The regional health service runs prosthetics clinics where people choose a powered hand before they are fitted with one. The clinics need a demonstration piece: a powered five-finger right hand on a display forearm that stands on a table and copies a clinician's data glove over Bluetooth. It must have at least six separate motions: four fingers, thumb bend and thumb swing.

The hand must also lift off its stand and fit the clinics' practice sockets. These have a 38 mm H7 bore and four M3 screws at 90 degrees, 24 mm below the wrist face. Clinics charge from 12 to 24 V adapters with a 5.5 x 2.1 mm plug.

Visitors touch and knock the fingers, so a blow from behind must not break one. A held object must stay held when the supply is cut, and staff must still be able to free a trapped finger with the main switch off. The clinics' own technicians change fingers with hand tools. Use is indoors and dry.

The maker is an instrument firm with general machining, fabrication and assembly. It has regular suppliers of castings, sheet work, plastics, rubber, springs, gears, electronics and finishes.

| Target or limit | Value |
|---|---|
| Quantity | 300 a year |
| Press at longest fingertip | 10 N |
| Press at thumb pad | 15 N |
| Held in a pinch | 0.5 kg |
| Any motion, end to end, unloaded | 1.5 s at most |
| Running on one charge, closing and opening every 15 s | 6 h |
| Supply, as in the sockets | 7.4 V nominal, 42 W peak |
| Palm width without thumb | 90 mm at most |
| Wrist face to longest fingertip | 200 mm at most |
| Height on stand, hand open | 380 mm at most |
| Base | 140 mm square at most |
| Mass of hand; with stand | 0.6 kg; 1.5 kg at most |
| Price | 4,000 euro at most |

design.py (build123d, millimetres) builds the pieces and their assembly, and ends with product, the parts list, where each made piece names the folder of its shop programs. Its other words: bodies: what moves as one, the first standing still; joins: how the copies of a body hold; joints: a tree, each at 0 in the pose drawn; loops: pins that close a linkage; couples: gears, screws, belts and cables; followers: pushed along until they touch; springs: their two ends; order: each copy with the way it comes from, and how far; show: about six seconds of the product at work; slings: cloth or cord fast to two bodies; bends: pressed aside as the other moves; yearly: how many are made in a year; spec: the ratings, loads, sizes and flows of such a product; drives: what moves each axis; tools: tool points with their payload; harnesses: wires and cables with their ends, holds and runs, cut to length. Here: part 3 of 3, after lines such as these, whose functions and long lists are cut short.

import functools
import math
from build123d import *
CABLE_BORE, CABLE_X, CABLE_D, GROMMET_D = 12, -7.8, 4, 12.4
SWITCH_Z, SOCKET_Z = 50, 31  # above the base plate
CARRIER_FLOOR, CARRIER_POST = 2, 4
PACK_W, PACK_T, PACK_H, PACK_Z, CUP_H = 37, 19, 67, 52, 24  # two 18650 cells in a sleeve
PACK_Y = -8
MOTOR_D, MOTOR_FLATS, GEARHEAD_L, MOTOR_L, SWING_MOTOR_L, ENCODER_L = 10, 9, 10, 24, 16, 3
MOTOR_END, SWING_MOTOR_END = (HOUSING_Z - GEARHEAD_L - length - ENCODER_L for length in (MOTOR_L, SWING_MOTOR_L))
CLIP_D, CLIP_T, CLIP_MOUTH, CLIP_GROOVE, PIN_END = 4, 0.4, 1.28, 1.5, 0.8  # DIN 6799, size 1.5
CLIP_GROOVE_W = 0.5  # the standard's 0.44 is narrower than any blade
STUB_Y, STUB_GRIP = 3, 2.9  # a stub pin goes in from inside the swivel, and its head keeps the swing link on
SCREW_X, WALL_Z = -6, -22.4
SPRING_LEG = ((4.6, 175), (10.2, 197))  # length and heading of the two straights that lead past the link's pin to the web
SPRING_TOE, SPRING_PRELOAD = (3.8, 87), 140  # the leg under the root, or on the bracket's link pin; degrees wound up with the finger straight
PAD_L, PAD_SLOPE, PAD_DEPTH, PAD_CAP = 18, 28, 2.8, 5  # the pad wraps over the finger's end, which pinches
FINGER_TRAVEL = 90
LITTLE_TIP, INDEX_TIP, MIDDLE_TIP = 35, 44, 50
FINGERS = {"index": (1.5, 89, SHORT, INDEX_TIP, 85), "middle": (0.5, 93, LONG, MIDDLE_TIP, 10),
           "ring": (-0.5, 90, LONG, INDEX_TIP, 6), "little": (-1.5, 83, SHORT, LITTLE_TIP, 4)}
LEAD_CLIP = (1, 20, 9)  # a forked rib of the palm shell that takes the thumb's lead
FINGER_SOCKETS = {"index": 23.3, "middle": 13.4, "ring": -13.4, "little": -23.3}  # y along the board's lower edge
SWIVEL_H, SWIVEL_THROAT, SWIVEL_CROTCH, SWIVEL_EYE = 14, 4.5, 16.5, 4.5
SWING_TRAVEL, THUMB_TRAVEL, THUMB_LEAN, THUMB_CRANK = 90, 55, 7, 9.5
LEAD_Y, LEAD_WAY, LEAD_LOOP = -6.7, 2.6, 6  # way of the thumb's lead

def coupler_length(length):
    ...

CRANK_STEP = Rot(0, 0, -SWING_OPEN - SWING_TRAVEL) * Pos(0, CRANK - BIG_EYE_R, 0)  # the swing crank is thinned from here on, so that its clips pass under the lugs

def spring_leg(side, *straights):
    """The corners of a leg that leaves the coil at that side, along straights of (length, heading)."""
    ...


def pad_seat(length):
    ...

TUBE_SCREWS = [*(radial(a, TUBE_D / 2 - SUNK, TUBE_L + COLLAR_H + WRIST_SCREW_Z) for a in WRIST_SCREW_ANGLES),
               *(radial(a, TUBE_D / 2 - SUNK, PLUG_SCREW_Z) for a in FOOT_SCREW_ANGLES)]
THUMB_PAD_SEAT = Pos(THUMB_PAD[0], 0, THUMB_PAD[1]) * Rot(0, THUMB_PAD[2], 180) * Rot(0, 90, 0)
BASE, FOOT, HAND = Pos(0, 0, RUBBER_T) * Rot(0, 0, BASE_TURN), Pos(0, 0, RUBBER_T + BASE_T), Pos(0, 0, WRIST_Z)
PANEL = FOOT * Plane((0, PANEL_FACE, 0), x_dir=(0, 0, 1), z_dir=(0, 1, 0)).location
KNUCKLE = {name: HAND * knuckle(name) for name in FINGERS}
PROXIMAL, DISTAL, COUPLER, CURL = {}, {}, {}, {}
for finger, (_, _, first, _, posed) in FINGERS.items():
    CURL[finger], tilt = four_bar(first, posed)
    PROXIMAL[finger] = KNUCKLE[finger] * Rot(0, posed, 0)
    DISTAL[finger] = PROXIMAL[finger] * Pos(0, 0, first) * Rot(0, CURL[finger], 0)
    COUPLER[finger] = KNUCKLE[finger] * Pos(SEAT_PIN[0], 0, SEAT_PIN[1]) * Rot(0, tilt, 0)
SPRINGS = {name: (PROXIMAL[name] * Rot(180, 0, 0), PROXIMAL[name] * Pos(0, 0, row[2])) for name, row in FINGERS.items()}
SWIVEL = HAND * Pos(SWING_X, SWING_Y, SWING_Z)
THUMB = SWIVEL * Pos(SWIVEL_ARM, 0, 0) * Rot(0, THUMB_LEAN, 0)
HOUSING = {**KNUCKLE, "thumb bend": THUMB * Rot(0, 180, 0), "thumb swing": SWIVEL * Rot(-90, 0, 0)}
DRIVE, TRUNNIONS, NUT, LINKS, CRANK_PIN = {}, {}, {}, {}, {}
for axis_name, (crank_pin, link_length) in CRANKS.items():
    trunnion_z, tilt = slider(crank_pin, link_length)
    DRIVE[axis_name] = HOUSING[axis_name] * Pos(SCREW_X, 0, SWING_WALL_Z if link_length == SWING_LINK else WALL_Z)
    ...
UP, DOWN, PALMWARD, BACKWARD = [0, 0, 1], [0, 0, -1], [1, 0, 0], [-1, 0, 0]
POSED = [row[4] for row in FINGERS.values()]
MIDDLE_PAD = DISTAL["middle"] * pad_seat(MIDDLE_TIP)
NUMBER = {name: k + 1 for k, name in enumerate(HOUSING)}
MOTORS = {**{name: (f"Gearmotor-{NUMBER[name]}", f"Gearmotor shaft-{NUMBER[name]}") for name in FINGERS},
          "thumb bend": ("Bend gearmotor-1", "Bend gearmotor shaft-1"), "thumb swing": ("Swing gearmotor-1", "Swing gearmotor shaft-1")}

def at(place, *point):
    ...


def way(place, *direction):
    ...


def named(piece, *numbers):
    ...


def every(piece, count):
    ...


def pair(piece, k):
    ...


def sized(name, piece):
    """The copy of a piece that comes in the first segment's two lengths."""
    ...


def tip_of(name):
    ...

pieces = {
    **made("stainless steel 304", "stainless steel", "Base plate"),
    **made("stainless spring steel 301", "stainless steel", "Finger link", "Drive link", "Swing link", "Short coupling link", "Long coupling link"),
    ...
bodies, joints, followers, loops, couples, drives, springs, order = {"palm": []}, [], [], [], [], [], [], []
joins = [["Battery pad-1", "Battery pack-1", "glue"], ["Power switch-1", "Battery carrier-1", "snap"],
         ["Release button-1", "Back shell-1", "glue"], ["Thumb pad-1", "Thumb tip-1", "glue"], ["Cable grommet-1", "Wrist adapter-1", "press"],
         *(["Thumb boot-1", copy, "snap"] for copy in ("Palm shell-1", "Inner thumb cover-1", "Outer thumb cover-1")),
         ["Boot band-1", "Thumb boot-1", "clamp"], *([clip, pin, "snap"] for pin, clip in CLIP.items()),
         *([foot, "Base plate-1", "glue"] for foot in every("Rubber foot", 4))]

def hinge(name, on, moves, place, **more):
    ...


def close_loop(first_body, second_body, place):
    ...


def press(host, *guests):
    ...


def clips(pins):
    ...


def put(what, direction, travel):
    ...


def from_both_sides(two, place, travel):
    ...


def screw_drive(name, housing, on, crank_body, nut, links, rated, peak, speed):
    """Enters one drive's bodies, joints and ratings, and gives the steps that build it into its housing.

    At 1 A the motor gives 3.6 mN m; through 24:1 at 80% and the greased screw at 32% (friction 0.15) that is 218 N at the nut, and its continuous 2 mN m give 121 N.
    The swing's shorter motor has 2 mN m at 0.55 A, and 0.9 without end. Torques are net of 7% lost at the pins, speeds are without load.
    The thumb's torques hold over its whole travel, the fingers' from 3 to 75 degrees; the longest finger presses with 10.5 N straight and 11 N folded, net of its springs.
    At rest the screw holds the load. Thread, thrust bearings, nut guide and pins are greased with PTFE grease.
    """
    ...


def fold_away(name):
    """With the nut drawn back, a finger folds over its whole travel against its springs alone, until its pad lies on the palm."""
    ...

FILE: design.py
for finger, (_, _, first, _, posed) in FINGERS.items():
    n = NUMBER[finger]
    bracket, root, pad, channel = f"Knuckle bracket-{n}", f"Fingertip root-{n}", f"Finger pad-{n}", sized(finger, "finger channel")
    cover, coupler, tip = sized(finger, "finger cover"), sized(finger, "coupling link"), tip_of(finger)
    seat_pin, root_pin = pair("Link pin", n)
    base_bushes, root_bushes, pivots = pair("Pivot bush", n), pair("Pivot bush", n + 5), named("Pivot pin", n, n + 5)
    side_way = way(KNUCKLE[finger], 0, -1, 0)
    pins, coils = [f"Crank pin-{n}", *pivots], pair("Index finger spring", 1) if finger == "index" else pair("Finger spring", n - 1)
    legs = [[f"{finger} proximal", at(place, *spring_leg(-1, *SPRING_LEG)[-1])] for place in SPRINGS[finger]]
    toes = [at(place, *spring_leg(1, SPRING_TOE)[-1]) for place in (KNUCKLE[finger] * Rot(180, 0, 0), DISTAL[finger])]
    springs += [{"copy": coils[0], "from": ["palm", toes[0]], "to": legs[0]}, {"copy": coils[1], "from": legs[1], "to": [f"{finger} distal", toes[1]]}]
    bodies[f"{finger} proximal"] = [channel, cover, *coils, *pins, *clips(pins)]
    bodies[f"{finger} distal"] = [root, tip, pad, root_pin, *root_bushes]
    bodies[f"{finger} coupler"] = [coupler]
    hinge(finger, "palm", f"{finger} proximal", KNUCKLE[finger], range=[-posed, FINGER_TRAVEL - posed])
    hinge(f"{finger} middle joint", f"{finger} proximal", f"{finger} distal", DISTAL[finger])
    hinge(f"{finger} coupler", "palm", f"{finger} coupler", COUPLER[finger])
    close_loop(f"{finger} coupler", f"{finger} distal", COUPLER[finger] * Pos(0, 0, coupler_length(first)))
    press(bracket, seat_pin, *base_bushes)
    press(root, root_pin, *root_bushes)
    press(channel, *pins)
    joins += [[cover, channel, "glue"], [tip, root, "glue"], [pad, tip, "glue"]]
    drive_steps = screw_drive(finger, bracket, "palm", f"{finger} proximal", f"Finger nut-{n}", [*pair("Finger link", n), f"Link spacer-{n}"], 0.64, 1.15, 76)
    fold_away(finger)
    order.append({"group": f"{finger} end", "steps": [
        {"put": [root]}, put(coils[1], way(DISTAL[finger], 0, 0, -1), 10), *from_both_sides(root_bushes, KNUCKLE[finger], 5),
        put(coupler, way(COUPLER[finger], -1, 0, 0), 15), put(root_pin, side_way, 10)]})
    order.append({"group": f"{finger} tip", "steps": [{"put": [tip]}, put(pad, way(DISTAL[finger] * pad_seat(INDEX_TIP), 0, 0, 1), 8)]})
    order.append({"group": finger, "steps": [
        {"put": [bracket]}, *(put(copy, way(KNUCKLE[finger], 0, 0, 1), 28) for copy in (f"Finger nut-{n}", f"@{finger} pusher", coils[0])),
        *from_both_sides(base_bushes, KNUCKLE[finger], 5), *drive_steps,
        put(f"@{finger} end", PALMWARD, 20), put(seat_pin, side_way, 10), put(channel, way(PROXIMAL[finger], -1, 0, 0), 20), put(pins, side_way, 15),
        put(clips(pins[:2]), BACKWARD, 4), put(clips(pins[2:]), way(DISTAL[finger], -1, 0, 0), 4), put(cover, way(PROXIMAL[finger], -1, 0, 0), 20)]})

STUB_PINS, THUMB_PINS = every("Stub pin", 2), ["Crank pin-5", "Pivot pin-5"]
bodies["swivel"] = ["Thumb swivel-1", "Swing shaft-1", *STUB_PINS, *THUMB_PINS, *clips(STUB_PINS + THUMB_PINS)]
bodies["thumb"] = ["Inner thumb cover-1", "Outer thumb cover-1", "Boot band-1", "Thumb tip-1", "Thumb pad-1", "Thumb tip screw-1", *every("Thumb cover screw", 4), *pair("Pivot bush", 5)]
hinge("thumb swing", "palm", "swivel", HOUSING["thumb swing"], range=[-SWING_TRAVEL, 0])
hinge("thumb bend", "swivel", "thumb", THUMB * Rot(0, 0, 180), range=[THUMB_LEAN - THUMB_TRAVEL, THUMB_LEAN], after={"index": -POSED[0]})
press("Thumb swivel-1", "Swing shaft-1", *STUB_PINS, *THUMB_PINS)
press("Thumb core-1", *pair("Pivot bush", 5))
press("Swing bracket-1", *every("Swing bush", 2))
PALM_INSERTS, KNUCKLE_INSERTS = named("Insert", 1, 2, 3, 4), named("Insert", 5, 6, 7, 8)
press("Palm shell-1", *PALM_INSERTS)  # knurled inserts, melted in
press("Knuckle cover-1", *KNUCKLE_INSERTS)
bend_steps = screw_drive("thumb bend", "Thumb core-1", "thumb", "swivel", "Drive nut-1", [*every("Drive link", 2), "Link spacer-5"], 0.87, 1.56, 52)
swing_steps = screw_drive("thumb swing", "Swing bracket-1", "palm", "swivel", "Drive nut-2", every("Swing link", 2), 0.25, 0.54, 75)
order += [
    {"group": "thumb", "steps": [
        {"put": ["Thumb core-1"]}, *from_both_sides(pair("Pivot bush", 5), THUMB, 5), put("@thumb bend pusher", way(THUMB, 0, 0, -1), 28), *bend_steps,
        *from_both_sides(["Inner thumb cover-1", "Outer thumb cover-1"], THUMB, 15),
        *from_both_sides([pair("Thumb cover screw", 1), pair("Thumb cover screw", 2)], THUMB, 10),
        put("Thumb tip-1", way(THUMB, 0, 0, 1), 20), put("Thumb tip screw-1", way(THUMB, -1, 0, 0), 8), put("Thumb pad-1", way(THUMB * THUMB_PAD_SEAT, 0, 0, 1), 10)]},
    {"group": "swivel", "steps": [
        {"put": ["Thumb swivel-1"]}, put("@thumb swing pusher", BACKWARD, 15),
        *({"put": [pin], "path": [[0, 0, side * (STUB_GRIP + CLIP_GROOVE_W + PIN_END + 0.1)], [0, 15, 0]]} for pin, side in zip(STUB_PINS, (-1, 1))),
        put(clips(STUB_PINS), way(CRANK_STEP, 0, 1, 0), 4)]},
    {"group": "thumb swing", "steps": [
        {"put": ["Swing bracket-1"]}, {"put": ["Swing bush-1"], "path": [[0, 0, -4.2], [15, 0, 0]]}, {"put": ["Swing bush-2"], "path": [[0, 0, 4.2], [15, 0, 0]]},
        put("@swivel", [0, 1, 0], 20), put("Swing shaft-1", UP, 25), *swing_steps]},
    {"group": "palm shell", "steps": [{"put": ["Palm shell-1"]}, put(PALM_INSERTS, BACKWARD, 20)]},
    {"group": "knuckle cover", "steps": [{"put": ["Knuckle cover-1"]}, put(KNUCKLE_INSERTS, BACKWARD, 20)]},
    {"group": "back shell", "steps": [{"put": ["Back shell-1"]}, put("Release button-1", PALMWARD, 20)]},
    {"group": "hand", "steps": [
        {"put": ["Palm frame-1"]}, put("@thumb swing", PALMWARD, 30), put(every("Swing bracket screw, thread lock", 3), BACKWARD, 12),
        *(put(f"@{name}", BACKWARD, 50) if name != "index" else {"put": ["@index"], "path": [[-1, 0, 0], [0, 0, 90]]} for name in FINGERS),
        put(every("Bracket screw, thread lock", 8), PALMWARD, 8),
        # With the hand open, the knuckle cover slides straight off and bares all eight bracket screws: a finger is changed with the palm shell and the boot in place.
        {"put": ["@knuckle cover"], "path": [[3, 0, 0], [0, 0, -6], [45, 0, 0]]}, put("@palm shell", PALMWARD, 80), put(every("Palm screw", 6), BACKWARD, 20),
        put("Wrist adapter-1", DOWN, 25), put("Cable grommet-1", DOWN, 35), put(every("Frame screw, thread lock", 4), BACKWARD, 30),
        *({"put": [f"@{name} tip"], "path": [way(DISTAL[name], 0, 0, 10), [30, 0, 0]]} for name in FINGERS),
        put("@thumb", way(THUMB, 0, 0, 1), 20), put(THUMB_PINS, [0, -1, 0], 15), put(clips(THUMB_PINS), way(THUMB, 1, 0, 0), 4),
        put("Thumb boot-1", way(THUMB, 0, 0, 1), 130), {"put": ["Boot band-1"], "in_place": "wound"},
        put(every("Board standoff", 4), BACKWARD, 20), put("Main board-1", BACKWARD, 20), put(every("Board screw", 4), BACKWARD, 10),
        put("@back shell", BACKWARD, 30), put([*every("Back screw", 2), "Tail screw-1"], BACKWARD, 15)]},
    {"group": "carrier", "steps": [
        {"put": ["Battery carrier-1"]}, put(["Power switch-1", "Charge socket-1"], [0, 1, 0], 22), {"put": ["Socket nut-1"], "path": [[0, -14, 0], [40, 0, 0]]}]},
    {"group": "foot", "steps": [{"put": ["Base plate-1"]}, put("Bottom plug-1", UP, 10), put(every("Base screw", 4), DOWN, 12), put(every("Rubber foot", 4), DOWN, 5)]},
    {"put": ["@foot"]}, put("@carrier", UP, 30), {"put": ["Receiver board-1"], "path": [[0, 0, CARRIER_POST], [50, 0, 0]]}, put(every("Receiver screw", 3), UP, 14),
    put("Battery pack-1", UP, 30), put("Battery pad-1", UP, 10), put("Forearm tube-1", UP, 130),
    *(put(f"Foot screw-{k + 1}", way(place, 0, 0, 1), 12) for k, place in enumerate(TUBE_SCREWS[4:])),
    put("Wrist collar-1", UP, 25), put("@hand", UP, 35), *(put(f"Wrist screw-{k + 1}", way(place, 0, 0, 1), 15) for k, place in enumerate(TUBE_SCREWS[:4])),
]


def gesture(flexions, swing, lean, seconds=1):
    move = {name: angle - row[4] for (name, row), angle in zip(FINGERS.items(), flexions)}
    return {"move": {**move, "thumb swing": -swing, "thumb bend": THUMB_LEAN - lean}, "seconds": seconds}


def in_hand(*point):
    return at(HAND, *point)


def in_foot(*point):
    return at(FOOT, *point)


def drive_lead(name, rim, out, run, holds=None):
    """A gearmotor's own six wires, from a point of its encoder cap to the main board."""
    k = NUMBER[name]
    cores = [(f"M{k}A", 30, "red", 1), (f"M{k}B", 30, "white", 1), ("+3V3", 32, "blue", 0.01), (f"ENC{k}A", 32, "yellow", 0.01), (f"ENC{k}B", 32, "green", 0.01),
             ("GND", 32, "black", 0.01)]
    return {"name": f"{name.capitalize()} lead", "after": MOTORS[name][0], "holds": holds or {}, "runs": [["motor", *run, "board"]],
            "ends": {"motor": {"on": MOTORS[name][0], "by": "lead", "at": at(DRIVE[name], *rim), "out": way(DRIVE[name], *out)},
                     "board": {"board": "Main board-1", "ref": f"J{k}", "after": "Board screw-1", "keyed": "by their order round the board, each socket next to its own motor"}},
            "wires": [[net, f"motor.{pin}", f"board.{pin}", f"AWG{gauge} silicone {colour}", amps] for pin, (net, gauge, colour, amps) in enumerate(cores, 1)]}


def stand_lead(name, step, far_end, ref, run, cores, **plugged):
    return {"name": name, "after": step, "ends": {"far": far_end, "receiver": {"board": "Receiver board-1", "ref": ref, **plugged}},
            "runs": [{"via": ["far", *run, "receiver"], "cover": "twisted"}],
            "wires": [[net, f"far.{pin}", f"receiver.{pin}", wire, amps] for pin, (net, wire, amps) in enumerate(cores, 1)]}


RED, BLACK, PEAK_AMPS = "AWG20 silicone red", "AWG20 silicone black", 5.7
WRIST_CORES = [("BUS_B", "AWG26 silicone green", 0.05), ("BUS_A", "AWG26 silicone yellow", 0.05), ("RELEASE", "AWG26 silicone white", 0.01),
               ("GND", BLACK, PEAK_AMPS), ("VM", RED, PEAK_AMPS)]
WRIST_NETS, WRIST_PLUG = [net for net, *_ in WRIST_CORES], in_foot(0, 10, 116)
FINGER_LEADS = {"index": (28, 13), "middle": (36, 11), "ring": (34, 11), "little": (24, 12)}  # free length, lowest point
# Supply: the 7.4 V pack, through the receiver's 6 A fuse and the power switch, which is also the stop, feeds rail VM: 5.7 A with all six motors at their limits.
# Each board makes its own 3.3 V from VM: 20 mA for the radio, 100 mA for the controller and the six encoders.
# Drives 1 to 6 (index, middle, ring, little, thumb bend, thumb swing) plug into J1 to J6 of the main board, motor and encoder in one lead.
# Bridge chips U2, U3 and U4 serve two each and limit them to 1 A (the swing 0.55 A). The lead screws lock themselves, so there are no brakes.
# The counts are kept in U7 without power; they are zeroed by creeping open at 0.15 A, until each nut meets its wall.
# The release key opens the hand after a stop too, by the wire RELEASE and Q1 of the receiver; the hand also opens before the pack runs flat.
# The charging socket takes 12 to 24 V, 1 A, for the receiver's charger U4, which watches the pack's thermistor with the switch on or off.
# A divider on the socket's side wakes the charger at 10.4 V; without an adapter it sleeps at 15 uA.
harnesses = [
    *(drive_lead(name, (0, 0, MOTOR_END), (0, 0, -1), [length, in_hand(-11.5, (FINGER_SOCKETS[name] + at(DRIVE[name], 0, 0, MOTOR_END)[1]) / 2, z)])
      for name, (length, z) in FINGER_LEADS.items()),

    drive_lead("thumb bend", (0, 2, MOTOR_END), (0, 0, -1),
               [73, at(THUMB, -SCREW_X, -2.4, 78.7), at(THUMB, -SCREW_X, LEAD_Y, 71), at(THUMB, -SCREW_X, LEAD_Y, 35), "thumb", 31, in_hand(38, 15, 20), "swivel",
                33, in_hand(13, 20, 10), "palm", 64, in_hand(-6, 28, 17), in_hand(-6, 32, 34), in_hand(-14, 31.5, 45)],
               {"thumb": {"by": "Inner thumb cover-1", "after": "Inner thumb cover-1", "at": at(THUMB, -SCREW_X, LEAD_Y, 13), "along": way(THUMB, 0, 0, -1)},
                "swivel": {"tie": "Thumb swivel-1", "after": "Pivot pin-5", "at": at(SWIVEL, 13, -4.8, -SWIVEL_H / 2 - 1.2), "along": BACKWARD},
                "palm": {"by": "Palm shell-1", "after": "Pivot pin-5", "at": in_hand(*LEAD_CLIP), "along": BACKWARD}}),
    drive_lead("thumb swing", (-2.35, -4.07, SWING_MOTOR_END + ENCODER_L / 2), (-0.5, -0.87, 0), [41, in_hand(-4, -32, 41), in_hand(-14, -31.5, 46)]),
    {"name": "Wrist cable", "after": "Board screw-1",
     "ends": {"board": {"board": "Main board-1", "ref": "J7", "fitted_in_place": True},
              "plug": {"by": "Nano-Fit 1x5", "at": WRIST_PLUG, "out": UP, "row": PALMWARD, "mates": "Forearm cable.far"}},
     "holds": {"wrist": {"by": "Cable grommet-1", "at": in_hand(CABLE_X, 0, 0), "along": DOWN}},
     "runs": [["board", 23, "wrist"], {"via": ["wrist", 37, "plug"], "cover": "twisted"}],
     "wires": [[net, f"board.{pin}", f"plug.{pin}", wire, amps] for pin, (net, wire, amps) in enumerate(WRIST_CORES, 1)]},
    # Its slack lets the plug be drawn out above the collar, where the hand is unplugged
    stand_lead("Forearm cable", "Battery pad-1", {"by": "Nano-Fit 1x5", "at": WRIST_PLUG, "out": DOWN, "row": PALMWARD, "mates": "Wrist cable.plug"}, "J4",
               [145, in_foot(13, 13, 94), in_foot(2, 19, 86), in_foot(-16, 12, 84), in_foot(0, 17, 72), in_foot(-15, 10, 58)], WRIST_CORES),
    stand_lead("Battery lead", "Battery pack-1", {"on": "Battery pack-1", "by": "lead", "at": in_foot(4, PACK_Y + PACK_T / 2, PACK_Z + CUP_H + 8), "out": [0, 1, 0]}, "J1",
               [77, in_foot(14, 12, 72), in_foot(17, 8, 45)], [("BAT", RED, PEAK_AMPS), ("PACK_TEMP", "AWG26 silicone white", 0.01), ("GND", BLACK, PEAK_AMPS)]),
    stand_lead("Switch lead", "Socket nut-1", {"on": "Power switch-1", "by": "solder", "at": at(PANEL, SWITCH_Z, 2.4, -15), "out": PALMWARD, "row": UP, "pitch": 7}, "J2",
               [45, in_foot(11, 4, 43), in_foot(8, -8, 41)], [("VM", RED, PEAK_AMPS), ("FUSED", RED, PEAK_AMPS)], after="Receiver screw-1"),
    stand_lead("Charge lead", "Socket nut-1", {"on": "Charge socket-1", "by": "solder", "at": at(PANEL, SOCKET_Z, 0, -13), "out": [0, -1, 0], "row": PALMWARD, "pitch": 4}, "J3",
               [40, in_foot(-6, -7, 37)], [("CHARGE", "AWG26 silicone red", 1), ("GND", "AWG26 silicone black", 1)], after="Receiver screw-1"),
]

# Each range is the joint's own; the controller keeps the thumb and the fingers out of each other's way.
product = {
    "name": "Bionic hand, a five-finger robot hand on its display forearm",
    "yearly": 300,
    "pieces": pieces, "bodies": bodies, "joins": joins, "joints": joints, "followers": followers, "loops": loops, "couples": couples, "drives": drives, "springs": springs,
    "harnesses": harnesses,
    "slings": [["Thumb boot-1", "palm", "thumb"]],  # a bellows between palm and thumb, which unfolds over their travel
    "bends": [["Thumb boot-1", copy] for copy in ("Thumb swivel-1", *THUMB_PINS, *clips(THUMB_PINS))],  # unfolding, it drapes over the swivel and the ends of its pins
    "tools": [{"on": "Finger pad-2", "at": at(MIDDLE_PAD, -PAD_L / 2, 0, 2), "payload_kg": 0.5}],
    "order": order,
    "show": [gesture(POSED, 75, 40, 0.9),  # the thumb swings clear
             gesture((0, 0, 0, 0), 75, 40),  # open hand
             gesture((42, 45, 70, 75), 0, 25),  # three-finger pinch
             gesture((10, 10, 20, 25), 85, 35),  # release
             gesture((88, 88, 88, 88), 85, 15),  # fist
             gesture(POSED, 85, 20, 0.9), gesture(POSED, 0, THUMB_LEAN)],
    "spec": {"grams": 1340, "volts": 7.4, "watts": 42, "run_hours": 6, "size": [None, None, 329],
             "loads": [{"on": "Long fingertip-1", "newtons": 10, "at": at(MIDDLE_PAD, -PAD_L / 2, 0, 0), "way": way(MIDDLE_PAD, 0, 0, -1)},
                       {"on": "Thumb tip-1", "newtons": 15, "at": at(THUMB * THUMB_PAD_SEAT, -PAD_L / 2, 0, 0), "way": way(THUMB, 1, 0, 0)}]},
}
